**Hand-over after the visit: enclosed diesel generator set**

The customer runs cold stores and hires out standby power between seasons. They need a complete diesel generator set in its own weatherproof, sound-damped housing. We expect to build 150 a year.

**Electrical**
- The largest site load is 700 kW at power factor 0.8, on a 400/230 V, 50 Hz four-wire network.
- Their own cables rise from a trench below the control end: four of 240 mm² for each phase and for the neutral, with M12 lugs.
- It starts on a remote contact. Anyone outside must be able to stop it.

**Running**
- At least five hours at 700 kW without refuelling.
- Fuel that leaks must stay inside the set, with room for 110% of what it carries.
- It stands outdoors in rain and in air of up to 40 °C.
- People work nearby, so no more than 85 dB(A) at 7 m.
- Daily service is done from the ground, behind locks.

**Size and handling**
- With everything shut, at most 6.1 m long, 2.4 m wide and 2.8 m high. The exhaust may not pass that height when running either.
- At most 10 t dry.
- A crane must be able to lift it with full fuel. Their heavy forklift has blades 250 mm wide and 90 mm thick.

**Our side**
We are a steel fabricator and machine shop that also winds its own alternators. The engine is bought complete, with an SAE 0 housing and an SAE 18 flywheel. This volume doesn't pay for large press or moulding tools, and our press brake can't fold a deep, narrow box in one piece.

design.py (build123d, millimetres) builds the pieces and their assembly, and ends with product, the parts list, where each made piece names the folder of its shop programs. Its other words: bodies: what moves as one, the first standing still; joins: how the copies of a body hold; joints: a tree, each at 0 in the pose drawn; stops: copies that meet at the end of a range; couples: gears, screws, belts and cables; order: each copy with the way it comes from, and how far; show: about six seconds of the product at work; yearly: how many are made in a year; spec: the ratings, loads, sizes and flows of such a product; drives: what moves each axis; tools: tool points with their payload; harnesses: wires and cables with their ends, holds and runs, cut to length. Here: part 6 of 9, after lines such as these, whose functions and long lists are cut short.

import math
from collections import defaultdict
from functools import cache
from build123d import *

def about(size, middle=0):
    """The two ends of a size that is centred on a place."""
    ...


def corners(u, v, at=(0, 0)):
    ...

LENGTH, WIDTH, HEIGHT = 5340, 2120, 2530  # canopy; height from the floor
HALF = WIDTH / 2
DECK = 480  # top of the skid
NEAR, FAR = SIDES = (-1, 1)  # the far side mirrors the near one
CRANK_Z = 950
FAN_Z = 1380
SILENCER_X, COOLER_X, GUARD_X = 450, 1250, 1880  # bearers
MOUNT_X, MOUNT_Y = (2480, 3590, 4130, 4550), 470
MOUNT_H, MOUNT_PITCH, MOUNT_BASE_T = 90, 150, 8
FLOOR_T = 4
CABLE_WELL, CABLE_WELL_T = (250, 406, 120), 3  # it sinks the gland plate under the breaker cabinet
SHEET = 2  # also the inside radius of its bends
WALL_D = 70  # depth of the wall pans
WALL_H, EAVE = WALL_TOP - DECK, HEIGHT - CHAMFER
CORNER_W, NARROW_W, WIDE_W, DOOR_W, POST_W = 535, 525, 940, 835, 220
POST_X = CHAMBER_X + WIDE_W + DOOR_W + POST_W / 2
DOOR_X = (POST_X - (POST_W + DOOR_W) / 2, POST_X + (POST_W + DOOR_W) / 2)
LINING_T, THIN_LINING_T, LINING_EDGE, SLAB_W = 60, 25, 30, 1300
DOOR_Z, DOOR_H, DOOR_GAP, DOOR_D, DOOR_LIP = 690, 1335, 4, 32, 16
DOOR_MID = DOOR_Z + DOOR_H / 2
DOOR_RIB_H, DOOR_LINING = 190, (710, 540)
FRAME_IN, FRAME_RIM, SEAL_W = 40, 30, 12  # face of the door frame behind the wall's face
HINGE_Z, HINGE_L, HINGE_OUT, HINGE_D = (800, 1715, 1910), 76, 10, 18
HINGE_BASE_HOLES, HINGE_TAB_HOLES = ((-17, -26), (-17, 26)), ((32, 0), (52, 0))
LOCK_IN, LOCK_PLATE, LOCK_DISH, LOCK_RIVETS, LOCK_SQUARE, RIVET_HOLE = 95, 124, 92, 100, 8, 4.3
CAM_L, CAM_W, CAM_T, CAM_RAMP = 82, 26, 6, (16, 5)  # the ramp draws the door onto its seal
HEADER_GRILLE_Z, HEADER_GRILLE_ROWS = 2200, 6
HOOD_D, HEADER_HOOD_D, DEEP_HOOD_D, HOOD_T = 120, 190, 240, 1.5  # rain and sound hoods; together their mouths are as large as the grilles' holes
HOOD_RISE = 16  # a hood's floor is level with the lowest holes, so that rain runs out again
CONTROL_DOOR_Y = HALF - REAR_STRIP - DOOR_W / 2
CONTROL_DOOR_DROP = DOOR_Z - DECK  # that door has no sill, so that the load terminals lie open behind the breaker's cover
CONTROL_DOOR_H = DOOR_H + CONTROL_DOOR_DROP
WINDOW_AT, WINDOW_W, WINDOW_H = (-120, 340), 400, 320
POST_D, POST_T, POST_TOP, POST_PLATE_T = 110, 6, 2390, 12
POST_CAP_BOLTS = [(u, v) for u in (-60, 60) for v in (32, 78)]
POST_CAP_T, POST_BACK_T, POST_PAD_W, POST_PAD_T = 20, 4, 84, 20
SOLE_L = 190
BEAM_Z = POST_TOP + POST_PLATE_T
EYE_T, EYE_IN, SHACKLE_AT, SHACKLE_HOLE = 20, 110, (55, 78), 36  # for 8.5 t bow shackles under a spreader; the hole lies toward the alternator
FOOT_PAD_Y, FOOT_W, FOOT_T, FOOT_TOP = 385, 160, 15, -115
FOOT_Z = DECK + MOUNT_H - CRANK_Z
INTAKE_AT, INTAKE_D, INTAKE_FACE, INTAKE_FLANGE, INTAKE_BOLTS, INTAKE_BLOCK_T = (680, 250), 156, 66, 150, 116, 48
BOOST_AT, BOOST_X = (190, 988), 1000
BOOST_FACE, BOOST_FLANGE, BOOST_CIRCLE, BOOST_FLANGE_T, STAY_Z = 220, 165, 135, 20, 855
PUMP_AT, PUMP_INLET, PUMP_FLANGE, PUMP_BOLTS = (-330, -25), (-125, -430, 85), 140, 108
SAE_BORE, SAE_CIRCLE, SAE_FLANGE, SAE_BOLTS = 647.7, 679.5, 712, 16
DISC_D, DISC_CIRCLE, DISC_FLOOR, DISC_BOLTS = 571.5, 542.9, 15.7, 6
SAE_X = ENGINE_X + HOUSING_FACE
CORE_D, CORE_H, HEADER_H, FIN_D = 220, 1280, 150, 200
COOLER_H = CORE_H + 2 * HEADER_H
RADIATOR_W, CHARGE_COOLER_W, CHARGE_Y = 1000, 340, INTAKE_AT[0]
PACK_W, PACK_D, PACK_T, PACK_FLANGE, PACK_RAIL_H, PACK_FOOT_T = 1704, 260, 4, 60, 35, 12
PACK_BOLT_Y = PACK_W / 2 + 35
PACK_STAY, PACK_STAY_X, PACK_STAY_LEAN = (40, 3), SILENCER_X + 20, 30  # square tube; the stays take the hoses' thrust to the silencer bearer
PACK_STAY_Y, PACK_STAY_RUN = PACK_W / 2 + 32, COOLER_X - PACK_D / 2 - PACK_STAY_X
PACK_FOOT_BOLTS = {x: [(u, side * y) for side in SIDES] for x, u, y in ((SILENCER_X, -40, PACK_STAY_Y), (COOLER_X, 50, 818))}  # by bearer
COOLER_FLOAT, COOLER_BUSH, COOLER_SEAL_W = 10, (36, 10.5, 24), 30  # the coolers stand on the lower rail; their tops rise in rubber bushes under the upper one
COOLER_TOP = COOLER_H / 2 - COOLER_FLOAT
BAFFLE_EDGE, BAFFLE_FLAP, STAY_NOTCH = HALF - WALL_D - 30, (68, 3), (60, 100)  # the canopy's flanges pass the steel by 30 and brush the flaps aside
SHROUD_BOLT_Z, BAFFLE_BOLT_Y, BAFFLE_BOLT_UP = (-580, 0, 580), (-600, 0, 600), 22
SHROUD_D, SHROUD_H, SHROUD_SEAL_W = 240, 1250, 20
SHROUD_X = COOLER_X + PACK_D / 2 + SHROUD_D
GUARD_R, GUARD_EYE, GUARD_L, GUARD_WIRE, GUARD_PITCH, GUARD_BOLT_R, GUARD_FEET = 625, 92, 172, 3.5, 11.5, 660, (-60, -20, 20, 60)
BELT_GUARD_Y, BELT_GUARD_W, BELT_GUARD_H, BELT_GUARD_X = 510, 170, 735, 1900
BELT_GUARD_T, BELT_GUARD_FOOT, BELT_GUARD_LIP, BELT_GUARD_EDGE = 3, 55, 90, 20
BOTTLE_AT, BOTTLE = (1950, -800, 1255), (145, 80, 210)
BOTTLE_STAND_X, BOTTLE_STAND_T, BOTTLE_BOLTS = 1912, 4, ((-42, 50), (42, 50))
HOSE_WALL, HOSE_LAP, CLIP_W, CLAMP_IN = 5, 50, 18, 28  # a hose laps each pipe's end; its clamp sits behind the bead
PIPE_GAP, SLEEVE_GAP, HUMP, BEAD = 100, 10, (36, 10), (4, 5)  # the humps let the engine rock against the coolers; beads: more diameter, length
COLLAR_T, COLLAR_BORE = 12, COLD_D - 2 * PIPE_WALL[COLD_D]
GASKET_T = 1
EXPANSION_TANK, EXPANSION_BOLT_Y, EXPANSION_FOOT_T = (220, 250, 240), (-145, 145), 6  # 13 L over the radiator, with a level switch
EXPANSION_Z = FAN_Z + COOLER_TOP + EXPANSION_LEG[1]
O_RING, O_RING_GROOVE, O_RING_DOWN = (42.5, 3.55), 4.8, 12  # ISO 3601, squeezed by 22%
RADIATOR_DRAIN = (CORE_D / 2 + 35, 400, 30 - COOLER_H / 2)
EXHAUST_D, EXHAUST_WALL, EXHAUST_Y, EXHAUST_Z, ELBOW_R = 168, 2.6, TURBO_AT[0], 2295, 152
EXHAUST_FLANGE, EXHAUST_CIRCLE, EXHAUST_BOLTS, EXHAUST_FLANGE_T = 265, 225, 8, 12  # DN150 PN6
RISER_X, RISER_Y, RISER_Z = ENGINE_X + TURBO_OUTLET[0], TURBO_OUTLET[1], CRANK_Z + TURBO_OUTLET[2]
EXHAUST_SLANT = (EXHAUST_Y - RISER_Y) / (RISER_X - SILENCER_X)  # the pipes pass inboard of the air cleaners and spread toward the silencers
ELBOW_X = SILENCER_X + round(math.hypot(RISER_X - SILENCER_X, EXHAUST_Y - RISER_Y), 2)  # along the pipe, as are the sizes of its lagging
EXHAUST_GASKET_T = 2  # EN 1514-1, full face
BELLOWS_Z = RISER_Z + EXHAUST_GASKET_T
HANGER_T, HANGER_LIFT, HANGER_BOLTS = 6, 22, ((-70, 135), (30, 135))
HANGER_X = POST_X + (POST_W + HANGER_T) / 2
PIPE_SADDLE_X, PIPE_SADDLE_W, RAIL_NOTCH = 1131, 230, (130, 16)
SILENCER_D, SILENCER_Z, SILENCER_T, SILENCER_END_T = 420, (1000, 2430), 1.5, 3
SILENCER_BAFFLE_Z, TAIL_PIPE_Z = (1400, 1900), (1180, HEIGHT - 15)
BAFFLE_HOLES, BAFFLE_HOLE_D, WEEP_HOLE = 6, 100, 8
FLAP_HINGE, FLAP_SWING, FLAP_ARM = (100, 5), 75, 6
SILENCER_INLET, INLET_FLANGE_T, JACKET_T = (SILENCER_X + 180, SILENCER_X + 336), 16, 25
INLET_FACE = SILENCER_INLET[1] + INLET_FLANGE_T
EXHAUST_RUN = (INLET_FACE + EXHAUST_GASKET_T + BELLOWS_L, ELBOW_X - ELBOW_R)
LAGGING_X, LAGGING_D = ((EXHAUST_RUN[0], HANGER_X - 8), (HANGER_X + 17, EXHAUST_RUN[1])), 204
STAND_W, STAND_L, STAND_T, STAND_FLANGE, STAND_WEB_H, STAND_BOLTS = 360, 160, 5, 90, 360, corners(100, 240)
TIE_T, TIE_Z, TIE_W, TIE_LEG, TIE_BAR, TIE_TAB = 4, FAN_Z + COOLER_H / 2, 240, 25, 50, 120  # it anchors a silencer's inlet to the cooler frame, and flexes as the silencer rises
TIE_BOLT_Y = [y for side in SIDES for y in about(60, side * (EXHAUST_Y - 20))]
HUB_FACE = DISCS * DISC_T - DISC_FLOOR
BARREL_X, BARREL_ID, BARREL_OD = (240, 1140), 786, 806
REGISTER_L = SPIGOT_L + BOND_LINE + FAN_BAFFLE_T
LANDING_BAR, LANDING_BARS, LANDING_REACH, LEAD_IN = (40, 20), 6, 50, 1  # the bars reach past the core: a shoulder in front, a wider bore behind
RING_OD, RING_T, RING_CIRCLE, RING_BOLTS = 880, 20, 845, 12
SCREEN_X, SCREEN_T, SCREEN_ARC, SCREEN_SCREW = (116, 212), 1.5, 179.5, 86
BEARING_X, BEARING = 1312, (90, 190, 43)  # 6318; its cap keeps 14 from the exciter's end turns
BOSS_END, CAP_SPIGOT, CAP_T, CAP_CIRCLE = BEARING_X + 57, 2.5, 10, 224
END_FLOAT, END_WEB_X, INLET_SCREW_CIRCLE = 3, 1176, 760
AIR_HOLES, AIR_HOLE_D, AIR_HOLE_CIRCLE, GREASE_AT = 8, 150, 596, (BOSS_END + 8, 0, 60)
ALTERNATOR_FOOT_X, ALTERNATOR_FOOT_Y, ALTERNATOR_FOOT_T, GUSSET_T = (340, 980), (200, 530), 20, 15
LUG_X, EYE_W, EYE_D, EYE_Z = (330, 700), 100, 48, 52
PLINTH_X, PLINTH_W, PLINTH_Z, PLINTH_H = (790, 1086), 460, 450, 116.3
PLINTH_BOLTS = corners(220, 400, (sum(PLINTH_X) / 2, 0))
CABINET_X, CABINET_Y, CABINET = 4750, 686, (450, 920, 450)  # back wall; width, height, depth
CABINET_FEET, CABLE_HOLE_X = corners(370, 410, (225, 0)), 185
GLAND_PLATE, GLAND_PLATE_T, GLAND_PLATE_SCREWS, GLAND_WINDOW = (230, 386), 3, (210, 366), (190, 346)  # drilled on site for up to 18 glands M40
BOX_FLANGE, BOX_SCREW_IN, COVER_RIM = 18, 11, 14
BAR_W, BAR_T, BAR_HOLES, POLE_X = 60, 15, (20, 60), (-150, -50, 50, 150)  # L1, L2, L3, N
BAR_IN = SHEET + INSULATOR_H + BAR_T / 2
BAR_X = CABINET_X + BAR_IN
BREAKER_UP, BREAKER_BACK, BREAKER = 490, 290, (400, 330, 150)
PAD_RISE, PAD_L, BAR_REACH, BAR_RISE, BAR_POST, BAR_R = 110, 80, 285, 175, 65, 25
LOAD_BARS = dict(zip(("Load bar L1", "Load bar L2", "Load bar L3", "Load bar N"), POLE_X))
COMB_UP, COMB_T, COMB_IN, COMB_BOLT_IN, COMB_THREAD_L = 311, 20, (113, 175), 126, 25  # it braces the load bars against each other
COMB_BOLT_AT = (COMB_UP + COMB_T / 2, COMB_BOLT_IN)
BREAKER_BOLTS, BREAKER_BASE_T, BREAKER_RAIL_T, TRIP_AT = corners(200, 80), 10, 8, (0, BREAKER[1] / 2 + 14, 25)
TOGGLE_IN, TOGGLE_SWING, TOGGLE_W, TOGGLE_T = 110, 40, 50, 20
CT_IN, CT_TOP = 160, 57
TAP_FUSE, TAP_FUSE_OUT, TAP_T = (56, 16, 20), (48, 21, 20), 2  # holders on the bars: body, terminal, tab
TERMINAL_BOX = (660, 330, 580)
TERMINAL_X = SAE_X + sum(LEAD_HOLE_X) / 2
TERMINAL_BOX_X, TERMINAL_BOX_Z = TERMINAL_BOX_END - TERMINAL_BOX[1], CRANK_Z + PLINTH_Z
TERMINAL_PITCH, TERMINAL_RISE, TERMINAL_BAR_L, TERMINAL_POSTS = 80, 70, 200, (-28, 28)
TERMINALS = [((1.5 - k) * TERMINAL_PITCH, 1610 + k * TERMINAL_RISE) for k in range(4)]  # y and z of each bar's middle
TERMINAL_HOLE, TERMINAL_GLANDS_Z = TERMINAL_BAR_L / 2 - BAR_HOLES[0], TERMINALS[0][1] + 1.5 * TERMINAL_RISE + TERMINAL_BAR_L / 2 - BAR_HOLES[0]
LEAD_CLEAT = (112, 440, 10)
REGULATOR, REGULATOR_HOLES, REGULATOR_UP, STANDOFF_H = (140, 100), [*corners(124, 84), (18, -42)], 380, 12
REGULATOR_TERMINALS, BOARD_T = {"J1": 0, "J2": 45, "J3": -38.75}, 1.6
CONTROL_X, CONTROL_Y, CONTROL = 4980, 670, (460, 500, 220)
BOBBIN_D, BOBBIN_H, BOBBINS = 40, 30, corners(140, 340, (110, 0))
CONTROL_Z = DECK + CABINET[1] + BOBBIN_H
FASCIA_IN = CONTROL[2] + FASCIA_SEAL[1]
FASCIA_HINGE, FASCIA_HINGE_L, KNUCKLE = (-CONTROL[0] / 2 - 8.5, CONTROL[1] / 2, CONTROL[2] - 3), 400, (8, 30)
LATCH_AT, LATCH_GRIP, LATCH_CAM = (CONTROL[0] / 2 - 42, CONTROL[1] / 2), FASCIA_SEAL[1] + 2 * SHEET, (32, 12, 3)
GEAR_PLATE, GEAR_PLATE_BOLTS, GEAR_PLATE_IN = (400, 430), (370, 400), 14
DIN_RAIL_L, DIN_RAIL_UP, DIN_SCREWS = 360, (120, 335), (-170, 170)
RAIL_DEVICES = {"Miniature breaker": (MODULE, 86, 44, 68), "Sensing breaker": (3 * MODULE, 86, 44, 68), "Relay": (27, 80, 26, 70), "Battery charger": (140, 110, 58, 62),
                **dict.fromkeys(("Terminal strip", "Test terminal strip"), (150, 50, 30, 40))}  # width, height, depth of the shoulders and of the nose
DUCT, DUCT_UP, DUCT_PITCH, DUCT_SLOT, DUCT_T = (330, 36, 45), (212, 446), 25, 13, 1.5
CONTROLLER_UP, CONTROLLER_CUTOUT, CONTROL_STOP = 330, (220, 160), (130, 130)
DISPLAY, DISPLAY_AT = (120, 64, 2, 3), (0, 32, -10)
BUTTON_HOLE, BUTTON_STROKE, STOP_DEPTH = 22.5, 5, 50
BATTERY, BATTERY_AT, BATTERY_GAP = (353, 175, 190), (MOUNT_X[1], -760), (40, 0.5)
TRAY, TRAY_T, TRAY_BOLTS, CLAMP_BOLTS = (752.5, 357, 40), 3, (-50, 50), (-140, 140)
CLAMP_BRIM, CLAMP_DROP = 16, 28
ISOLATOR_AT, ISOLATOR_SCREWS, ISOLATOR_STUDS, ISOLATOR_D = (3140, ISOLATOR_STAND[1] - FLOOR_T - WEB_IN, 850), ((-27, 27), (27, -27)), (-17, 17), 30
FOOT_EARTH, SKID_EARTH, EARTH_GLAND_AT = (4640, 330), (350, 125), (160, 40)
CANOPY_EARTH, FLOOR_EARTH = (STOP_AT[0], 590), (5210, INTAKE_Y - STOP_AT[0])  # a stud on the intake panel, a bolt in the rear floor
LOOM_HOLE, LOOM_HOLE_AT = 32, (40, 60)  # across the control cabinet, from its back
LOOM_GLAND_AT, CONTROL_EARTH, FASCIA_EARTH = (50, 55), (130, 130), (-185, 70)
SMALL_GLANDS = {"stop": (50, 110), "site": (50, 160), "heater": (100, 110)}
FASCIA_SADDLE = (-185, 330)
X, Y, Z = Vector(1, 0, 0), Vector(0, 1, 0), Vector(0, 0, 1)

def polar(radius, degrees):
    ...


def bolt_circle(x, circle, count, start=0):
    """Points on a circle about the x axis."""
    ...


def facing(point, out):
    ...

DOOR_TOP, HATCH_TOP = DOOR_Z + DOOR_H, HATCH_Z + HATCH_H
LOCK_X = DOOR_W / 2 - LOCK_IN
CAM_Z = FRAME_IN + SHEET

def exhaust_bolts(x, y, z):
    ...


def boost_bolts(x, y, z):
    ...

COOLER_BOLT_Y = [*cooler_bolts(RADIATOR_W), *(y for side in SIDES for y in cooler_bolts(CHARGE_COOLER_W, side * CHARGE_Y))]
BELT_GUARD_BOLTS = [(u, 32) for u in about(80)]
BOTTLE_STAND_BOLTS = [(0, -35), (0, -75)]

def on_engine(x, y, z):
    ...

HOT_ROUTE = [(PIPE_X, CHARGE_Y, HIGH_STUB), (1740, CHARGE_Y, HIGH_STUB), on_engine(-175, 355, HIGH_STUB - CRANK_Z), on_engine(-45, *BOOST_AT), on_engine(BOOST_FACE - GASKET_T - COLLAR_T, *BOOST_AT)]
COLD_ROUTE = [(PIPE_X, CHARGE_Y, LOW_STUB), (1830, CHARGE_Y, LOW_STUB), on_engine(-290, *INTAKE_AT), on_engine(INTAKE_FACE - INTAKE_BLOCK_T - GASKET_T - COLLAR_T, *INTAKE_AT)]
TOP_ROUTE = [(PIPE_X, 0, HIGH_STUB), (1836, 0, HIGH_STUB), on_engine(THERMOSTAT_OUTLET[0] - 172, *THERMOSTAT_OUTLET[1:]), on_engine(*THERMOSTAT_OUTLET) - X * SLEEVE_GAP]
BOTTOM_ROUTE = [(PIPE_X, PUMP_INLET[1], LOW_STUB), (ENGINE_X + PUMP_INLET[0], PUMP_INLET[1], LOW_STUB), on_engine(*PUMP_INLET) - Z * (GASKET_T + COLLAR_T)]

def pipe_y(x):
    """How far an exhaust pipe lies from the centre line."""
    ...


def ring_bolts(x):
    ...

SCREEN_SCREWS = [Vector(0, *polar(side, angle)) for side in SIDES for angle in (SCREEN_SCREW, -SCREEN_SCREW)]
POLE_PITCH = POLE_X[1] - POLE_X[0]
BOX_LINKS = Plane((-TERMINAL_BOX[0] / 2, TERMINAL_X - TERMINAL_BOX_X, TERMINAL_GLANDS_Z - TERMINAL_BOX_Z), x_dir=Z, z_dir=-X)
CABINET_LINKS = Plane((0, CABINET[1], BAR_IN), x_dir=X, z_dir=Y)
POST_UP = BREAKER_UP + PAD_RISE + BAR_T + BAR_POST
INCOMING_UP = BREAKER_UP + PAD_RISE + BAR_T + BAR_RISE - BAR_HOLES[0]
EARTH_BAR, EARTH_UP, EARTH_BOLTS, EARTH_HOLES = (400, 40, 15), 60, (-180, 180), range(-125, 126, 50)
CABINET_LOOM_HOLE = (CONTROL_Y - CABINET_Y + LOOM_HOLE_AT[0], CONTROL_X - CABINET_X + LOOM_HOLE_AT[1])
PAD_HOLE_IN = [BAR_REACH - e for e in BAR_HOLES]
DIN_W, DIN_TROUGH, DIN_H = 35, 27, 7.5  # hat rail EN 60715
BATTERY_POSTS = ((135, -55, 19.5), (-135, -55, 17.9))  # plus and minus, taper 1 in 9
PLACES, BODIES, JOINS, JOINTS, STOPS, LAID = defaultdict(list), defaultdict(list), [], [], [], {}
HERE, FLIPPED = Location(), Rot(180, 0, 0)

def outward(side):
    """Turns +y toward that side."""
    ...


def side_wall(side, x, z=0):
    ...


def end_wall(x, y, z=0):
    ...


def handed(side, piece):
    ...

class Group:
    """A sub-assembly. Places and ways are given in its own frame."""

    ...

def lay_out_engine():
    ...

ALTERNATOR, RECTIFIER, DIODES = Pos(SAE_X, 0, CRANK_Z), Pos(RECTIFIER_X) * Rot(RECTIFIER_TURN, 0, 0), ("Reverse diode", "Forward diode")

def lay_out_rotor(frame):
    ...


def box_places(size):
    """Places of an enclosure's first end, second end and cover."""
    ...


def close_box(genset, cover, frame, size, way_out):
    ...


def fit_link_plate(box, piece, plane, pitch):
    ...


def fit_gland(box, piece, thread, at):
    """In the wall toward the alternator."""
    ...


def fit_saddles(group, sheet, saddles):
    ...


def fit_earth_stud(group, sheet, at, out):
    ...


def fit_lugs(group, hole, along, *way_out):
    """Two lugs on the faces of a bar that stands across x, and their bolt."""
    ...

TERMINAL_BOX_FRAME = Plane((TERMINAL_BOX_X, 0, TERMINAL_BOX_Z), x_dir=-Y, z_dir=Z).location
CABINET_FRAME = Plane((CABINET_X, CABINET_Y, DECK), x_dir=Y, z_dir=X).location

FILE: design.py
CONTROL_FRAME = Plane((CONTROL_X, CONTROL_Y, CONTROL_Z), x_dir=Y, z_dir=X).location
# tie saddles: place, the way it stands out, the way of the bundle
SENSING_SADDLE, FIELD_SADDLE = (((x, SHEET, 220), Y, Z) for x in (40, -20))
ROOF_SADDLES = [((x, CABINET[1] - SHEET, 200), -Y, X) for x in (-112, -22)]
EARTH_SADDLES = [((SHEET - CABINET[0] / 2, up, 200), X, Y) for up in range(290, 801, 170)]
HINGE_SADDLE = ((SHEET - CONTROL[0] / 2, 290, 75), X, Y)
STAR_SADDLES = [((CABINET[0] / 2 - SHEET, up, 95), -X, -Y) for up in (520, 250)]
LOOM_SADDLES = [((-CABINET[0] / 2, up, 285), -X, -Y) for up in (780, 480, 180)]
HEATER_SADDLES = [((-CABINET[0] / 2, up, 345), -X, -Y) for up in (680, 280)]
DRAIN_SADDLE = ((GUARD_X, RADIATOR_DRAIN[1], DECK), Z, X)
SHROUD_SADDLES = [((1480, -330, FAN_Z + SHROUD_H / 2), Z, -Y), ((1570, -520, FAN_Z + SHROUD_H / 2), Z, X - Y), ((SHROUD_X, -700, 1860), X, -Z)]


def lay_out_terminal_box():
    box = Group("terminal box", TERMINAL_BOX_FRAME)
    front, rear, _ = box_places(TERMINAL_BOX)
    shell = box.put("Terminal box")
    plate = box.put("Terminal box front", front, -Y, 30, shell)
    box.put("Terminal box rear", rear, Y, 30, shell)
    fit_saddles(box, plate, [FIELD_SADDLE, SENSING_SADDLE])
    spots = [(-x, REGULATOR_UP + y) for x, y in REGULATOR_HOLES]
    box.put("Standoff", [facing((x, 0, z), Y) for x, z in spots], -Y, 20, plate, "press")
    box.put("Regulator board", front * Pos(0, REGULATOR_UP, STANDOFF_H), [Y * 20, Z * 200])
    box.bolt("Screw M4x8", [(x, STANDOFF_H + BOARD_T, z) for x, z in spots], Y, then=[Y * 20])
    wall, bar = TERMINAL_BOX[1], TERMINAL_X - TERMINAL_BOX_X
    middles = [(-y, z - TERMINAL_BOX_Z) for y, z in TERMINALS]
    posts = [(x, z + v) for x, z in middles for v in TERMINAL_POSTS]
    fit_link_plate(box, "Terminal gland plate", BOX_LINKS, TERMINAL_RISE)
    box.put("Insulator", [facing((x, wall - SHEET, z), -Y) for x, z in posts], [-Y * 30, Z * 500])
    box.bolt("Bolt M10x16", [(x, wall, z) for x, z in posts], Y)
    box.put("Terminal bar", [Pos(x, bar, z) * Rot(0, 0, 90) for x, z in middles], Z, 500)
    taps = posts[1:6:2]
    box.put("Sensing fuse", [Plane((x, bar - BAR_T / 2, z), x_dir=-Z, z_dir=-Y).location for x, z in taps], Z, 500)
    box.bolt("Bolt M10x30", [(x, bar - BAR_T / 2 - TAP_T * ((x, z) in taps), z) for x, z in posts], -Y)
    return box


def lay_out_alternator():
    frame = ALTERNATOR
    machine = Group("alternator", frame)
    barrel = machine.put("Barrel")
    machine.put("Barrel ring", Pos(BARREL_X[0]), -X, 40, barrel)
    machine.put("Barrel ring", Pos(BARREL_X[1] - RING_T), X, 40, barrel)
    bars = machine.put("Landing bar", [Rot((k + 0.5) * 360 / LANDING_BARS, 0, 0) for k in range(LANDING_BARS)], X, 750, barrel)
    for side in SIDES:
        gussets = machine.put("Foot gusset", [Pos(x) * outward(side) for x in about(540, sum(ALTERNATOR_FOOT_X) / 2)], side * Y, 300, barrel)
        sole = Pos(sum(ALTERNATOR_FOOT_X) / 2, side * sum(ALTERNATOR_FOOT_Y) / 2, FOOT_Z)
        machine.put("Alternator foot", sole * outward(side), side * Y, 350, gussets)
    machine.put("Alternator eye", [Pos(x, 0, BARREL_OD / 2) * Rot(0, 0, 90) for x in LUG_X], Z, 60, barrel)
    machine.put("Terminal plinth", Pos(0, 0, PLINTH_Z) * FLIPPED, Z, 200, barrel)
    core = machine.put("Stator core", HERE, X, 750, bars)
    machine.put("Stator winding", HERE, "wound", to=core, by="glue")
    machine.put("Fan baffle", facing((BARREL_X[0] + REGISTER_L, 0, 0), -X), -X, 40, barrel, "glue")
    machine.fit(lay_out_rotor(frame), -X, 1150)
    end = Group("exciter end", frame)
    bracket = end.put("End bracket")
    field = Group("exciter field", frame)
    stack = field.put("Exciter stator core", to=bracket, by="press")
    field.put("Exciter field winding", HERE, "wound", to=stack, by="glue")
    end.fit(field, -X, 180)
    end.put("Wave washer", facing((BEARING_X + BEARING[2], 0, 0), X), -X, 230)
    machine.fit(end, X, 230)
    machine.bolt("Bolt M8x70", bolt_circle(BOSS_END, CAP_CIRCLE, 4, 45), X)
    machine.put("Grease nipple", facing(GREASE_AT, X), X, 20)
    machine.bolt_flange("Bolt M12x40", ring_bolts(BARREL_X[1] + RING_T), X)
    machine.put("Inlet screen", Pos(END_WEB_X), X, 200)
    machine.bolt("Screw M6x8", bolt_circle(END_WEB_X + SCREEN_T, INLET_SCREW_CIRCLE, 4), X)
    machine.put("Adaptor", HERE, -X, 300)
    machine.bolt_flange("Bolt M12x40", ring_bolts(BARREL_X[0] - RING_T), -X)
    machine.fit(lay_out_terminal_box(), Z, 100)
    machine.bolt("Bolt M8x16", [(x, y, PLINTH_Z + SHEET) for x, y in PLINTH_BOLTS[:2]], Z)
    machine.put("Lead cleat", Pos(TERMINAL_X - SAE_X, 0, PLINTH_Z + SHEET), [Z * 20, -X * 90, Z * 600])
    machine.bolt("Bolt M8x20", [(x, y, PLINTH_Z + SHEET + LEAD_CLEAT[2]) for x, y in PLINTH_BOLTS[2:]], Z)
    for y, z in TERMINALS:
        fit_lugs(machine, (TERMINAL_X - SAE_X, y, z - TERMINAL_HOLE - CRANK_Z), -Z, [-Y * (y + 250), Z * 600])
    machine.wire("stator")
    return machine


def lay_out_power_unit(genset):
    unit = Group("engine and alternator", ALTERNATOR)
    alternator = lay_out_alternator()
    unit.fit(lay_out_engine())
    unit.fit(alternator, X, 400)
    for x, y, z in bolt_circle(HUB_FACE, DISC_CIRCLE, DISC_BOLTS):  # through the adaptor's windows
        unit.bolt("Bolt M16x30", [(x, y, z)], X, then=[X * 133.5, Vector(0, y, z)], body="rotor")
    unit.bolt_flange("Bolt M12x40", bolt_circle(RING_T, SAE_CIRCLE, SAE_BOLTS, 180 / SAE_BOLTS), X)
    for side in SIDES:
        unit.put("Outlet screen", Rot(0 if side == FAR else 180, 0, 0), side * Y, 450)
    for out in SCREEN_SCREWS:
        unit.bolt("Screw M6x8", [X * sum(SCREEN_X) / 2 + out * (BARREL_OD / 2 + SCREEN_T)], out)
    genset.fit(unit, Z, 300)
    for side in SIDES:
        for x in MOUNT_X[:2]:  # between the foot's gussets
            genset.bolt("Bolt M16x40", [(x, side * MOUNT_Y, DECK + MOUNT_H + FOOT_T)], Z, then=[side * Y * 150])
        genset.bolt("Bolt M16x40", [(x, side * MOUNT_Y, DECK + MOUNT_H + ALTERNATOR_FOOT_T) for x in MOUNT_X[2:]], Z)


def lay_out_cooler_pack():
    pack, face, front = Group("cooler pack", Pos(COOLER_X, 0, FAN_Z)), COOLER_H / 2, -PACK_D / 2
    rails = pack.put("Pack rail", Pos(0, 0, -face) * FLIPPED)
    posts = []
    for side in SIDES:
        at = Pos(0, side * PACK_W / 2) * outward(side)
        posts += pack.put("Pack post", at, side * Y, 50, rails)
        sole = pack.put("Pack foot", Pos(0, side * PACK_W / 2, DECK + PACK_FOOT_T / 2 - FAN_Z) * (HERE if side == FAR else FLIPPED), -Z, 30, posts[-1:])
        pack.put("Pack stay", Pos(PACK_STAY_X - COOLER_X, side * PACK_STAY_Y, DECK + PACK_FOOT_T - FAN_Z) * Rot(0, PACK_STAY_LEAN, 0), side * Y, 80, sole + posts[-1:])
    top = pack.put("Pack top rail", Pos(0, 0, face), Z, 60, posts)
    baffles = [pack.put("Side baffle", Pos(front - SHEET / 2, side * PACK_W / 2) * outward(side), side * Y, 80, [post]) for side, post in zip(SIDES, posts)]
    pack.put("Bottom baffle", Pos(front, 0, -face) * FLIPPED, -X, 30, rails)
    pack.put("Exhaust saddle", Pos(PIPE_SADDLE_X - COOLER_X, 0, EXHAUST_Z - FAN_Z), Z, 60, top)
    pack.put("Radiator", HERE, X, 300)
    pack.put("Charge air cooler", [Pos(0, side * CHARGE_Y) for side in SIDES], X, 300)
    pack.bolt("Bolt M10x20", [(0, y, -face - PACK_T) for y in COOLER_BOLT_Y], -Z, then=[-Z * PACK_RAIL_H])
    pack.put("Cooler bush", [Pos(0, y, COOLER_TOP) for y in COOLER_BOLT_Y], Z, 60)
    pack.bolt("Bolt M10x40", [(0, y, COOLER_TOP + COOLER_BUSH[2]) for y in COOLER_BOLT_Y], Z)
    pack.put("Cooler top seal", Pos(FIN_D / 2 - COOLER_SEAL_W / 2, 0, COOLER_TOP), X, 80, top, "glue")
    header = Group("expansion tank", pack.frame)
    header.put("Expansion tank", Pos(0, 0, EXPANSION_Z - FAN_Z))
    header.put("Spigot O-ring", Pos(0, 0, COOLER_TOP - O_RING_DOWN), -Z, 20)
    pack.fit(header, Z, 90)
    pack.bolt("Bolt M10x45", [(0, y, EXPANSION_Z - FAN_Z + EXPANSION_FOOT_T) for y in EXPANSION_BOLT_Y], Z)
    pack.put("Coolant filler", Pos(0, 0, EXPANSION_Z - FAN_Z + EXPANSION_TANK[2]), Z, 70)
    pack.put("Shroud seal", [Pos((FIN_D + PACK_D) / 4, 0, z) for z in (-CORE_H / 2, CORE_H / 2 - SHROUD_SEAL_W)], X, 60, ["Radiator-1"], "glue")
    shroud = Group("fan shroud", Plane((SHROUD_X, 0, FAN_Z), x_dir=-Y, z_dir=-X).location)
    sheet = shroud.put("Fan shroud")
    shroud.put("Fan ring", FLIPPED, -Z, 30, sheet)
    shroud.put("Clinch nut", [Pos(*polar(side * GUARD_BOLT_R, a), SHEET) for side in SIDES for a in GUARD_FEET], Z, 10, sheet, "press")
    saddles = Group(shroud.name)
    fit_saddles(saddles, sheet, SHROUD_SADDLES)
    shroud.steps += saddles.steps
    pack.fit(shroud, X, 200)
    pack.bolt("Bolt M8x16", [(PACK_D / 2 + SHEET, side * PACK_BOLT_Y, z) for side in SIDES for z in SHROUD_BOLT_Z], X)
    for side, baffle in zip(SIDES, baffles):
        at = Pos(front - SHEET - BAFFLE_FLAP[1], side * (HALF - SHEET - LINING_T - BAFFLE_FLAP[0] / 2), DECK + WALL_H / 2 - FAN_Z)
        pack.put("Baffle flap", at * Plane.YZ.location, -X, 30, baffle, "glue")
    return pack


def lay_out_cooling(genset):
    def across(point, side=FAR):
        x, y, z = Vector(point)
        return Pos(x, side * y, z)

    def push_on(piece, at, way, ends, gap=PIPE_GAP, clamp=None):
        """A hose that is a tight fit on both pipe ends, with a clamp behind each bead."""
        coupling = Group(f"{piece.lower()} {len(PLACES[piece]) + 1}", at)
        hose = coupling.put(piece, to=ends, by="press")
        clips = [coupling.put(clamp or f"{piece} clip", Pos(x), X * x / abs(x), 40, hose, "clamp")[0] for x in about(gap + 2 * CLAMP_IN)]
        genset.fit(coupling, way, 60)
        return hose + clips

    before, behind, along = Pos(-PIPE_GAP / 2), Pos(SLEEVE_GAP / 2), Plane.YZ.location
    for k, side in enumerate(SIDES, 1):
        hot, face = Group(handed(side, "hot pipe").lower()), across(on_engine(BOOST_FACE - GASKET_T, *BOOST_AT), side)
        tube = hot.put(handed(side, "hot charge pipe"), across(HOT_ROUTE[0], side))
        hot.put("Hot pipe bead", across(HOT_ROUTE[0], side) * along, -X, 10, tube)
        hot.put("Charge pipe flange", face, X, 30, tube)
        genset.put("Hot pipe gasket", face * Pos(GASKET_T), Z, 300)
        genset.fit(hot, Z, 300)
        genset.bolt_flange("Bolt M10x30", boost_bolts(*(face.position - X * COLLAR_T)), -X)
        push_on("Hot charge hose", across(HOT_ROUTE[0], side) * before, -X, tube + [f"Charge air cooler-{k}"])
    hose = push_on("Thermostat hose", across(TOP_ROUTE[-1]) * behind, -X, ["Thermostat housing-1"], SLEEVE_GAP, "Coolant hose clip")
    top = Group("radiator's inlet pipe")
    tube = top.put("Top coolant pipe", across(TOP_ROUTE[0]), to=hose[:1], by="press")
    for end, way in ((TOP_ROUTE[0], -X), (TOP_ROUTE[-1], X)):
        top.put("Top pipe bead", facing(end, -way), way, 10, tube)
    genset.fit(top, -X, 55)
    push_on("Coolant hose", across(TOP_ROUTE[0]) * before, -X, tube + ["Radiator-1"])
    bottom, inlet = Group("pump's inlet pipe"), BOTTOM_ROUTE[-1]
    tube = bottom.put("Bottom coolant pipe", across(BOTTOM_ROUTE[0]))
    bottom.put("Bottom pipe bead", across(BOTTOM_ROUTE[0]) * along, -X, 10, tube)
    bottom.put("Pump flange", Pos(inlet), Z, 30, tube)
    genset.put("Pump gasket", Pos(inlet + Z * COLLAR_T), -Y, 700)
    genset.fit(bottom, [-Z * 20, -Y * 700])
    for u, v in corners(PUMP_BOLTS, PUMP_BOLTS):
        genset.bolt("Bolt M10x30", [inlet + (u, v)], -Z, then=[X * u / 3, -Y * 700])
    push_on("Coolant hose", across(BOTTOM_ROUTE[0]) * before, -X, tube + ["Radiator-1"])
    for k, side in enumerate(SIDES, 1):
        genset.put("Fan guard", Pos(SHROUD_X, 0, FAN_Z) * Rot(0 if side == FAR else 180, 0, 0), side * Y, 1100)  # it hangs over the hub until the pack is in
        cold = Group(handed(side, "cold pipe").lower())
        end = across(COLD_ROUTE[-1], side).position
        tube = cold.put("Cold charge pipe", across(COLD_ROUTE[0], side))
        cold.put("Cold pipe bead", across(COLD_ROUTE[0], side) * along, -X, 10, tube)
        cold.put("Charge pipe collar", facing(end, X), X, 30, tube)
        genset.put("Belt guard", Pos(BELT_GUARD_X, side * BELT_GUARD_Y, DECK) * outward(side), side * Y, 600)
        genset.bolt("Bolt M8x16", [(BELT_GUARD_X + u, side * (BELT_GUARD_Y + v), DECK + BELT_GUARD_T) for u, v in BELT_GUARD_BOLTS], Z)
        genset.put("Cold pipe gasket", facing(end + X * COLLAR_T, X), side * Y, 400)
        genset.fit(cold, side * Y, 400)
        genset.bolt_flange("Bolt M10x80", [end + (0, *at) for at in corners(INTAKE_BOLTS, INTAKE_BOLTS)], -X, away=20)
        push_on("Cold charge hose", across(COLD_ROUTE[0], side) * before, -X, tube + [f"Charge air cooler-{k}"])
    genset.fit(lay_out_cooler_pack(), [-X * 450, Z * 1800])
    for x, clear in ((SILENCER_X, -X * 20), (COOLER_X, X * 120)):
        for side, (u, y) in zip(SIDES, PACK_FOOT_BOLTS[x]):
            genset.bolt("Bolt M16x40", [(x + u, y, DECK + PACK_FOOT_T)], Z, then=[clear, side * Y * 400])
    for side in SIDES:
        genset.bolt("Bolt M6x12", [Vector(SHROUD_X + 4, *polar(side * GUARD_BOLT_R, a)) + Z * FAN_Z for a in GUARD_FEET], X)
    bottle = Group("overflow bottle")
    bottle.put("Bottle stand", Pos(BOTTLE_STAND_X, BOTTLE_AT[1], DECK))
    bottle.put("Overflow bottle", Pos(*BOTTLE_AT), Y, 30)
    bottle.bolt("Screw M8x12", [Vector(BOTTLE_AT) + Vector(u, -BOTTLE_STAND_T, z) for u, z in BOTTLE_BOLTS], -Y)
    genset.fit(bottle, -Y, 400)
    genset.bolt("Bolt M8x16", [(BOTTLE_STAND_X + u, BOTTLE_AT[1] + v, DECK + BOTTLE_STAND_T) for u, v in BOTTLE_STAND_BOLTS], Z)


def lay_out_exhaust(genset):
    for side in SIDES:
        y, slant = side * EXHAUST_Y, Rot(0, 0, -side * math.degrees(math.atan(EXHAUST_SLANT)))
        silencer = Group(handed(side, "silencer").lower(), Pos(SILENCER_X, y))
        line = silencer.frame * slant * Pos(-SILENCER_X)
        shell = silencer.put("Silencer shell", slant * Pos(0, 0, SILENCER_Z[0]))
        baffles = silencer.put("Silencer baffle", Pos(0, 0, SILENCER_BAFFLE_Z[0]), -Z, 450, shell)
        baffles = baffles + silencer.put("Silencer baffle", Pos(0, 0, SILENCER_BAFFLE_Z[1]) * Rot(0, 0, 180 / BAFFLE_HOLES), Z, 550, shell)
        tail = silencer.put("Tail pipe", Pos(0, 0, TAIL_PIPE_Z[0]), Z, 1300, baffles)
        silencer.put("Silencer top", Pos(0, 0, SILENCER_Z[1]), Z, 120, shell + tail)
        bottom = silencer.put("Silencer bottom", Pos(0, 0, SILENCER_Z[0]) * FLIPPED, -Z, 30, shell)
        legs = silencer.put("Silencer stand", [Pos(0, 0, DECK) * outward(way) for way in SIDES], -Z, 30, bottom)
        silencer.put("Silencer web", Plane.YZ.offset(-STAND_T / 2).location * Pos(0, (DECK + SILENCER_Z[0]) / 2), X, 300, legs)
        inlet = silencer.put("Silencer inlet", slant * facing((SILENCER_INLET[0] - SILENCER_X, 0, EXHAUST_Z), X), X, 60, shell)
        collar = silencer.put("Exhaust flange", slant * facing((SILENCER_INLET[1] - SILENCER_X, 0, EXHAUST_Z), X), X, 30, inlet)
        silencer.put(handed(side, "silencer tie"), Pos(0, 0, TIE_Z), -Z, 60, collar)
        silencer.put("Silencer jacket", slant * Pos(0, 0, SILENCER_Z[0]), "wound", to=shell, by="press")  # drawn tight round the shell by its lacing
        genset.fit(silencer, Z, 2100)
        genset.bolt("Bolt M12x20", [(SILENCER_X + u, y + v, DECK + STAND_T) for u, v in STAND_BOLTS], Z)
        genset.bolt("Bolt M8x16", [(COOLER_X - PACK_D / 2 - TIE_T, v, TIE_Z + BAFFLE_BOLT_UP) for v in TIE_BOLT_Y if side * v > 0], -X)
        genset.put("Exhaust gasket", [Pos(RISER_X, side * RISER_Y, RISER_Z), line * facing((INLET_FACE, 0, EXHAUST_Z), X)], Z, 600)
        run, bend = Group(handed(side, "exhaust pipe").lower(), line), Pos(ELBOW_X, 0, EXHAUST_Z - ELBOW_R)
        tube = run.put("Exhaust pipe", facing((EXHAUST_RUN[0], 0, EXHAUST_Z), X))
        elbow = run.put("Exhaust elbow", bend, X, 30, tube)
        run.put("Exhaust bellows", Pos(ELBOW_X, 0, BELLOWS_Z) * slant.inverse(), -Z, 30, elbow)
        run.put("Exhaust bellows", facing((INLET_FACE + EXHAUST_GASKET_T, 0, EXHAUST_Z), X), -X, 30, tube)
        for piece, at, span in (("Short exhaust lagging", bend, LAGGING_X[1]), ("Exhaust lagging", Pos(0, 0, EXHAUST_Z), LAGGING_X[0])):
            wrap = run.put(piece, at, "wound", to=tube, by="press")  # drawn tight round the pipe by its bands
        genset.fit(run, Z, 450)
        genset.bolt_flange("Bolt M16x30", exhaust_bolts(RISER_X, side * RISER_Y, BELLOWS_Z + EXHAUST_FLANGE_T), Z)
        heads = [(line * Pos(INLET_FACE + EXHAUST_GASKET_T + EXHAUST_FLANGE_T, u, EXHAUST_Z + v)).position for u, v, _ in exhaust_bolts(0, 0, 0)]
        genset.bolt_flange("Bolt M16x30", heads, Plane(line).x_dir)
        genset.put("Exhaust hanger", Pos(HANGER_X, side * pipe_y(HANGER_X), EXHAUST_Z) * outward(side), [-Z * HANGER_LIFT, -side * Y * EXHAUST_D])
        name, mouth = handed(side, "rain flap").lower(), Pos(SILENCER_X, y, TAIL_PIPE_Z[1])
        cap = genset.place("Rain flap clamp", mouth) + genset.place("Rain flap", mouth, name)
        genset.step(cap, Z, 60)
        JOINS.append([cap[0], *tail, "clamp"])
        add_joint(name, "hinge", "frame", mouth * Pos(FLAP_HINGE[0], 0, FLAP_HINGE[1]), Y, [0, FLAP_SWING], [cap[1:] + tail, cap], holds_by="load")
    top = Vector(COOLER_X - PACK_D / 2, 0, FAN_Z + COOLER_H / 2)
    genset.put("Top baffle", Pos(top), Z, 400)
    genset.bolt("Bolt M8x16", [top + Vector(-SHEET, y, BAFFLE_BOLT_UP) for y in BAFFLE_BOLT_Y], -X)

def add_joint(name, kind, on, frame, axis, span, stops, **more):
    """A joint at the frame's origin; stops are the pairs that meet at the two ends of its range."""
    JOINTS.append({"name": name, "type": kind, "on": on, "moves": name, "at": list(frame.position), "axis": Group(name, frame).way(axis), "range": span, **more})
    STOPS.extend({"joint": name, "at": end, "between": pair} for end, pair in zip(span, stops))


def fit_stop_button(group, name, at):
    pair = group.place("Stop button body", at) + group.place("Stop button head", at, name)
    group.step(pair, Plane(at).z_dir, 60)
    group.put("Stop button nut", at * Pos(0, 0, -SHEET) * FLIPPED, -Plane(at).z_dir, 60)
    add_joint(name, "slide", group.body or "frame", group.frame * at, -Z, [0, BUTTON_STROKE], [pair, pair], holds_by=pair)


def lay_out_breaker_cabinet():
    box = Group("breaker cabinet", CABINET_FRAME)
    floor, top, _ = box_places(CABINET)
    shell = box.put("Breaker cabinet")
    shell = shell + box.put("Breaker cabinet side", HERE, X, 30, shell)
    box.put("Breaker cabinet floor", floor, -Y, 30, shell)
    roof = box.put("Breaker cabinet top", top, Y, 30, shell)
    fit_saddles(box, shell[:1], EARTH_SADDLES + LOOM_SADDLES + HEATER_SADDLES)
    fit_saddles(box, shell[1:], STAR_SADDLES)
    fit_saddles(box, roof, ROOF_SADDLES)
    box.put("Breaker rail", Pos(0, BREAKER_UP, BREAKER_BACK), Z, 250, shell)
    fit_link_plate(box, "Breaker gland plate", CABINET_LINKS, POLE_PITCH)
    fit_gland(box, "Earth gland", 32, (-CABINET[0] / 2, *EARTH_GLAND_AT))
    box.put("Grommet", top * Pos(*CABINET_LOOM_HOLE), Y, 20, roof, "snap")
    box.put("Earth bar", Pos(0, EARTH_UP, SHEET), Z, 460)
    box.bolt("Bolt M10x16", [(x, EARTH_UP, 0) for x in EARTH_BOLTS], -Z)
    box.put("Bar comb", Plane((0, COMB_UP + COMB_T, 0), x_dir=X, z_dir=-Y).location, Z, 460)
    for side in SIDES:
        box.bolt("Bolt M10x20", [(side * CABINET[0] / 2, *COMB_BOLT_AT)], side * X)
    gear = Group("breaker with bars", box.frame * Pos(0, BREAKER_UP))
    pivot = Pos(0, 0, BREAKER_BACK + TOGGLE_IN)
    pair = gear.place("Breaker", Pos(0, 0, BREAKER_BACK)) + gear.place("Breaker toggle", pivot * Rot(TOGGLE_SWING / 2, 0, 0), "breaker toggle")
    gear.step(pair)
    add_joint("breaker toggle", "hinge", "frame", gear.frame * pivot, -X, [0, TOGGLE_SWING], [pair, pair], holds_by=pair)
    level = PAD_RISE + BAR_T
    for k, x in enumerate(POLE_X, 1):
        pole = Group(f"incoming bar {k}", gear.frame * Pos(x, level))
        bar = pole.put("Breaker bar")
        if k <= 3:
            pole.put("Current transformer", Pos(0, 0, CT_IN), Z, 160, bar, "clamp")
        gear.fit(pole, Y, 120)
    for piece, x in LOAD_BARS.items():
        gear.put(piece, Pos(x, -level), -Y, 120)
    for way in SIDES:
        gear.bolt("Sems bolt M12x35", [(x, way * (level + BAR_T / 2), z) for x in POLE_X for z in PAD_HOLE_IN], way * Y)
    posts = [(x, POST_UP - BREAKER_UP) for x in POLE_X]
    gear.put("Insulator", [Pos(x, y, SHEET) for x, y in posts], -Z, 30)
    taps = posts[:3]
    gear.put("Sensing fuse", [Pos(x, y, BAR_IN + BAR_T / 2) * Rot(0, 0, 90) for x, y in taps], [Z * 5, Y * 150])
    gear.bolt("Bolt M10x30", [(x, y, BAR_IN + BAR_T / 2 + TAP_T * ((x, y) in taps)) for x, y in posts], Z)
    gear.wire("breaker")
    box.fit(gear, Z, 470)
    box.bolt("Bolt M10x20", [(x, y + BREAKER_UP, BREAKER_BACK + BREAKER_BASE_T) for x, y in BREAKER_BOLTS], Z)
    box.bolt("Bolt M10x16", [(x, y + BREAKER_UP, 0) for x, y in posts], -Z)
    bobbins = [(CONTROL_Y - CABINET_Y + y, CONTROL_X - CABINET_X + x) for x, y in BOBBINS]
    box.put("Rubber bobbin", [facing((x, CABINET[1], z), Y) for x, z in bobbins], Y, 40)
    box.bolt("Bolt M8x12", [(x, CABINET[1] - SHEET, z) for x, z in bobbins], -Y, then=[-Y * BOX_FLANGE])
    return box


RAIL_ROWS = ({"X2": "Terminal strip", "X1": "Test terminal strip"},
             {"K1": "Relay", "K2": "Relay", "K3": "Relay", "Q3": "Miniature breaker", "Q1": "Sensing breaker", "Q4": "Miniature breaker", "Q2": "Miniature breaker",
              "G1": "Battery charger"})
ON_RAILS = {}  # by tag: copy, place, height


def lay_out_control_cabinet():
    box = Group("control cabinet", CONTROL_FRAME)
    floor, top, _ = box_places(CONTROL)
    shell = box.put("Control cabinet")
    pan_below = box.put("Control cabinet floor", floor, -Y, 30, shell)
    box.put("Control cabinet top", top, Y, 30, shell)
    fit_saddles(box, shell, [HINGE_SADDLE])
    box.put("Fascia hinge base", Pos(*FASCIA_HINGE), -X, 20, shell)
    gear, face = Group("control gear", box.frame), GEAR_PLATE_IN + SHEET
    gear.put("Gear plate", Pos(0, CONTROL[1] / 2, GEAR_PLATE_IN))
    for up, row in zip(DIN_RAIL_UP, RAIL_ROWS):
        rail = gear.put("DIN rail", Pos(0, up, face), Z, 100)
        gear.bolt("Tapping screw 4.8x9.5", [(x, up, face + 1) for x in DIN_SCREWS], Z)
        x = -sum(RAIL_DEVICES[piece][0] for piece in row.values()) / 2
        for tag, piece in row.items():
            width, height, *_ = RAIL_DEVICES[piece]
            at = Vector(x + width / 2, up, face + DIN_H)
            ON_RAILS[tag] = (*gear.put(piece, Pos(at), Z, 100, rail, "snap"), at, height)
            x += width
    gear.put("Wiring duct", [Pos(0, up, face) for up in DUCT_UP], Z, 100, ["Gear plate-1"], "glue")
    gear.wire("gear plate")
    spots = corners(*GEAR_PLATE_BOLTS, (0, CONTROL[1] / 2))
    box.put("Plate spacer", [Pos(x, y, SHEET) for x, y in spots], Z, 230)
    box.fit(gear, Z, 230)
    box.bolt("Bolt M8x25", [(x, y, 0) for x, y in spots], -Z, face)
    for piece, thread, at in (("Loom gland", 32, LOOM_GLAND_AT), *(("Small gland", 20, at) for at in SMALL_GLANDS.values())):
        fit_gland(box, piece, thread, (-CONTROL[0] / 2, *at))
    box.put("Grommet", facing((LOOM_HOLE_AT[0], 0, LOOM_HOLE_AT[1]), Y), -Y, 20, pan_below, "snap")
    fit_earth_stud(box, pan_below, (CONTROL_EARTH[0], SHEET, CONTROL_EARTH[1]), Y)
    return box


BATTERIES = [Vector(x, y, DECK + TRAY_T) for x, y in reversed(corners(BATTERY[0] + BATTERY_GAP[0], BATTERY[1] + BATTERY_GAP[1], BATTERY_AT))]
POST_CLAMPS = {piece: [at + (x, y, BATTERY[2]) for at in BATTERIES] for piece, (x, y, _) in zip(("Plus post clamp", "Minus post clamp"), BATTERY_POSTS)}
EARTH_WAYS = dict(zip(("controls", "alternator", "skid", "star point"), (EARTH_HOLES[k] for k in (0, 1, 4, 5))))


def lay_out_batteries(genset):
    tray, way_in = Vector(*BATTERY_AT, DECK), [Z * 50, -Y * 520]
    genset.put("Battery tray", Pos(tray), -Y, 520)
    genset.bolt("Bolt M10x16", [tray + (0, y, TRAY_T) for y in TRAY_BOLTS], Z)
    batteries = [genset.put("Battery", Pos(at), way_in) for at in BATTERIES]
    genset.put("Battery clamp", Pos(tray + Z * (TRAY_T + BATTERY[2])), way_in)
    genset.bolt("Bolt M10x180", [tray + (0, y, 2 * TRAY_T + BATTERY[2] - CLAMP_DROP) for y in CLAMP_BOLTS], Z)
    genset.put("Battery isolator", Plane(ISOLATOR_AT, x_dir=X, z_dir=-Y).location, -Y, 60)
    genset.bolt("Screw M5x10", [Vector(ISOLATOR_AT) + (u, -5, v) for u, v in ISOLATOR_SCREWS], -Y)
    for piece, posts in POST_CLAMPS.items():
        for at, battery in zip(posts, batteries):
            genset.put(piece, Pos(at), Z, 25, battery, "clamp")
    genset.wire("batteries")
    for piece, posts in POST_CLAMPS.items():
        for k, at in enumerate(posts, 1):
            genset.put(piece.replace("clamp", "boot"), Pos(at), Z, 45, [f"{piece}-{k}"], "press")


def hang_fascia(genset):
    """The fascia is the control cabinet's door: it drops onto the pins of its hinge, and swings out through the control doorway."""
    name, hinge = "control fascia", Pos(*FASCIA_HINGE)
    fascia = Group(name, CONTROL_FRAME * Pos(0, 0, FASCIA_IN + SHEET) * Rot(0, 180, 0), name)
    sheet = fascia.put("Control fascia")
    leaf = fascia.put("Fascia hinge leaf", fascia.frame.inverse() * CONTROL_FRAME * hinge, X, 20, sheet)
    fit_earth_stud(fascia, sheet, (-FASCIA_EARTH[0], FASCIA_EARTH[1], SHEET), Z)
    fit_saddles(fascia, sheet, [((-FASCIA_SADDLE[0], FASCIA_SADDLE[1], SHEET), Z, Y)])
    seal = fascia.put("Fascia seal", Pos(0, CONTROL[1] / 2, SHEET), Z, 30, sheet, "glue")
    unit = fascia.place("Controller", Pos(0, CONTROLLER_UP)) + fascia.place("Controller display", Pos(0, CONTROLLER_UP) * Pos(DISPLAY_AT))
    fascia.step(unit, -Z, 60)
    JOINS.append([*sheet, unit[0], "snap"])
    latch = Pos(-LATCH_AT[0], LATCH_AT[1]) * Rot(0, 0, 180)
    pair = fascia.place("Fascia latch body", latch) + fascia.place("Fascia latch cam", latch, "fascia latch")
    fascia.step(pair, Z, 40)
    fascia.put("Fascia latch nut", latch * FLIPPED, -Z, 40)
    add_joint(name, "hinge", "frame", CONTROL_FRAME * hinge, -Y, [0, 90], [seal + ["Control cabinet top-1"], leaf + ["Fascia hinge base-1"]],
              after={"control door lock": 90, "control door": 115, "fascia latch": 90}, holds_by="hand", lifts_off=True)
    add_joint("fascia latch", "hinge", name, fascia.frame * latch, Z, [0, 90], [pair, pair], holds_by=pair)
    fit_stop_button(fascia, "panel stop", Pos(*CONTROL_STOP) * FLIPPED)
    genset.fit(fascia, [Z * 30, X * 300])


def lay_out_electrics(genset):
    spots = [(CABINET_X + x, y) for x, y in corners(*GLAND_PLATE_SCREWS, (CABLE_HOLE_X, CABINET_Y))]
    cabinet, control = lay_out_breaker_cabinet(), lay_out_control_cabinet()
    genset.fit(cabinet, X, 700)
    for x, y in (*CABINET_FEET, SKID_EARTH):
        genset.bolt("Bolt M10x16", [(CABINET_X + x, CABINET_Y + y, DECK + SHEET)], Z, then=[Z * BOX_FLANGE, -Y * y, X * (CABINET[2] + 50 - x)])
    genset.bolt("Bolt M10x16", [(*FLOOR_EARTH, DECK)], Z)
    well = DECK - FLOOR_T - CABLE_WELL[2] + CABLE_WELL_T
    genset.put("Gland plate", Pos(CABINET_X + CABLE_HOLE_X, CABINET_Y, well), [Z * 160, X * 650])
    genset.bolt("Screw M5x10", [(x, y, well + GLAND_PLATE_T) for x, y in spots], Z, then=[Z * 160])
    for (y, z), pole in zip(TERMINALS, POLE_X):
        fit_lugs(genset, (TERMINAL_X, y, z + TERMINAL_HOLE), Y, [Z * 400])
        fit_lugs(genset, (BAR_X, CABINET_Y + pole, DECK + INCOMING_UP), Z, [Z * 42, X * 70, -Z * 50, X * 500], [-Y * math.copysign(POLE_PITCH / 2, pole), X * 500])
    genset.bolt("Bolt M10x12", [(CABINET_X + SHEET + EARTH_BAR[2], CABINET_Y + x, DECK + EARTH_UP) for x in EARTH_WAYS.values()], X)
    genset.bolt("Bolt M10x20", [(*FOOT_EARTH, DECK + MOUNT_H + ALTERNATOR_FOOT_T)], Z, then=[X * 100])
    genset.wire("power")
    genset.fit(control, Z, 1200)
    genset.bolt("Bolt M8x12", [(CONTROL_X + x, CONTROL_Y + y, CONTROL_Z + SHEET) for x, y in BOBBINS], Z, then=[Z * BOX_FLANGE])
    genset.wire("controls")
    for k, up in enumerate(DUCT_UP, 1):
        genset.put("Duct lid", control.frame * Pos(0, up, GEAR_PLATE_IN + SHEET), X, 300, [f"Wiring duct-{k}"], "snap")
    hang_fascia(genset)
    close_box(genset, "Terminal box lid", TERMINAL_BOX_FRAME, TERMINAL_BOX, [Z * 700])
    lay_out_batteries(genset)


def lay_out_lifting_frame(canopy):
    beam = Group("lifting beam", Pos(POST_X))
    span = beam.put("Lifting beam", Pos(0, 0, HEIGHT))
    for side in SIDES:
        post, flat = Group(handed(side, "post").lower()), Pos(POST_X, side * HALF) * outward(-side)
        upright = post.put("Lifting post", side_wall(side, POST_X, DECK))
        post.put("Post back", side_wall(side, POST_X, DECK) * Pos(0, 0, POST_D - POST_BACK_T), -side * Y, 20, upright)
        post.put("Post foot", flat * Pos(0, 0, DECK), -Z, 20, upright)
        post.put("Post cap", flat * Pos(0, 0, POST_TOP - POST_CAP_T), Z, 20, upright)
        canopy.fit(post, side * Y, 150)
        sole = beam.put("Beam sole", Pos(0, side * HALF, POST_TOP) * outward(-side), -Z, 20, span)
        beam.put("Beam bulkhead", Pos(0, side * (HALF - SOLE_L), BEAM_Z) * outward(side), side * Y, 220, span + sole)
        beam.put("Lifting eye", Pos(0, side * (HALF - EYE_IN), BEAM_Z), Z, 150, span + sole)
    canopy.fit(beam, Z, 200)
    canopy.bolt("Bolt M16x30", [(POST_X + u, side * (HALF - v), BEAM_Z) for side in SIDES for u, v in POST_CAP_BOLTS], Z)


def hood_place(depth):
    return Pos(0, HOOD_RISE, SHEET + depth) * Rot(0, 180, 0)


def lay_out_doorway(name, wall, header):
    """Frame, header and, at the sides, the sill are spot-welded together."""
    doorway, side_door = Group(f"{name} doorway", wall), header == "Door header"
    kind, middle = ("Door", DOOR_MID) if side_door else ("Control door", DECK + CONTROL_DOOR_H / 2)
    frame = doorway.put(f"{kind} frame", Pos(0, middle, FRAME_IN))
    top = doorway.put(header, Pos(0, DOOR_TOP), Y, 30, frame)
    if side_door:
        doorway.put("Door sill", Pos(0, DECK), -Y, 30, frame)
        doorway.put("Header hood", Pos(0, HEADER_GRILLE_Z) * hood_place(HEADER_HOOD_D), Z, 100, top)
    doorway.put(f"{kind} seal", Pos(0, middle, DOOR_D), -Z, 60, frame, "glue")
    return doorway


def hang_door(genset, name, wall, hand, piece):
    door, hinges = Group(name, wall * Pos(0, DOOR_MID), name), Group(name, wall)
    toward_lock = Rot(0, 0, 180 if hand > 0 else 0)
    leaf = door.put(piece)
    door.put("Door rib", Pos(0, 0, DOOR_D) * toward_lock, Z, 50, leaf)
    lock = toward_lock * Pos(LOCK_X)
    pair = door.place("Lock dish", lock) + door.place("Lock handle", lock, f"{name} lock")
    door.step(pair, -Z, 60)
    door.put("Rivet", [lock * facing((u, v, -SHEET), -Z) for u, v in corners(LOCK_RIVETS, LOCK_RIVETS)], -Z, 20)
    door.put("Lock cam", lock * Pos(0, 0, CAM_Z), Z, 20, body=f"{name} lock")
    door.bolt("Screw M5x10", [lock.position + Z * (CAM_Z + CAM_T)], Z, body=f"{name} lock")
    lined = (DOOR_RIB_H + DOOR_LINING[1] + 10) / 2
    if piece == "Control door":
        door.put("Control door lining", Pos(0, -lined - CONTROL_DOOR_DROP / 2, SHEET), Z, 50, leaf, "glue")
        rubber = door.put("Window rubber", Pos(*WINDOW_AT), -Z, 20, leaf, "snap")
        door.put("Window pane", Pos(*WINDOW_AT, -1), -Z, 20, rubber, "snap")
    else:
        door.put("Door lining", [Pos(0, way * lined, SHEET) for way in SIDES], Z, 50, leaf, "glue")
    seats = [Pos(hand * DOOR_W / 2, z - DOOR_MID) * toward_lock for z in HINGE_Z]
    for seat in seats:
        knuckle = door.place("Hinge leaf", seat) + door.place("Hinge base", seat, "frame")
        door.step(knuckle, -Z, 30)
    door.bolt("Screw M6x8", [(seat * Pos(u, v, SHEET)).position for seat in seats for u, v in HINGE_TAB_HOLES], Z)
    hinges.fit(door, [hand * X * 25, -Z * 200])
    catch = door.frame * Pos(-hand * (DOOR_W / 2 - FRAME_RIM), 0, CAM_Z)  # the cam is hooked behind the frame first
    hinges.steps[-1]["turn"] = {"at": list(catch.position), "axis": [0, 0, hand], "angle": 3.5}
    level = HINGE_Z[1 if piece == "Control door" else 2]  # the height at which there is room behind the door
    for seat, z in zip(seats, HINGE_Z):
        hinges.bolt("Screw M6x8", [(seat * Pos(u, v, SHEET)).position + Y * DOOR_MID for u, v in HINGE_BASE_HOLES], Z, then=[Z * WALL_D, -hand * X * 150, Y * (level - z)])
    genset.steps += hinges.steps
    seal = "Control door seal-1" if piece == "Control door" else f"Door seal-{len(PLACES['Lock dish'])}"
    add_joint(name, "hinge", "frame", door.frame * Pos(hand * DOOR_W / 2, 0, -HINGE_OUT), -hand * Y, [0, 180], [leaf + [seal], knuckle], after={f"{name} lock": 90}, holds_by="hand")
    add_joint(f"{name} lock", "hinge", name, door.frame * lock, Z, [0, 90], [pair, pair], holds_by=pair)


DOORS = [(f"{handed(side, bay).lower()} door", side_wall(side, x), side * way, "Door header") for side in SIDES for bay, x, way in zip(("engine", "alternator"), DOOR_X, SIDES)]
DOORS.append(("control door", end_wall(LENGTH, CONTROL_DOOR_Y), -1, "Control door header"))
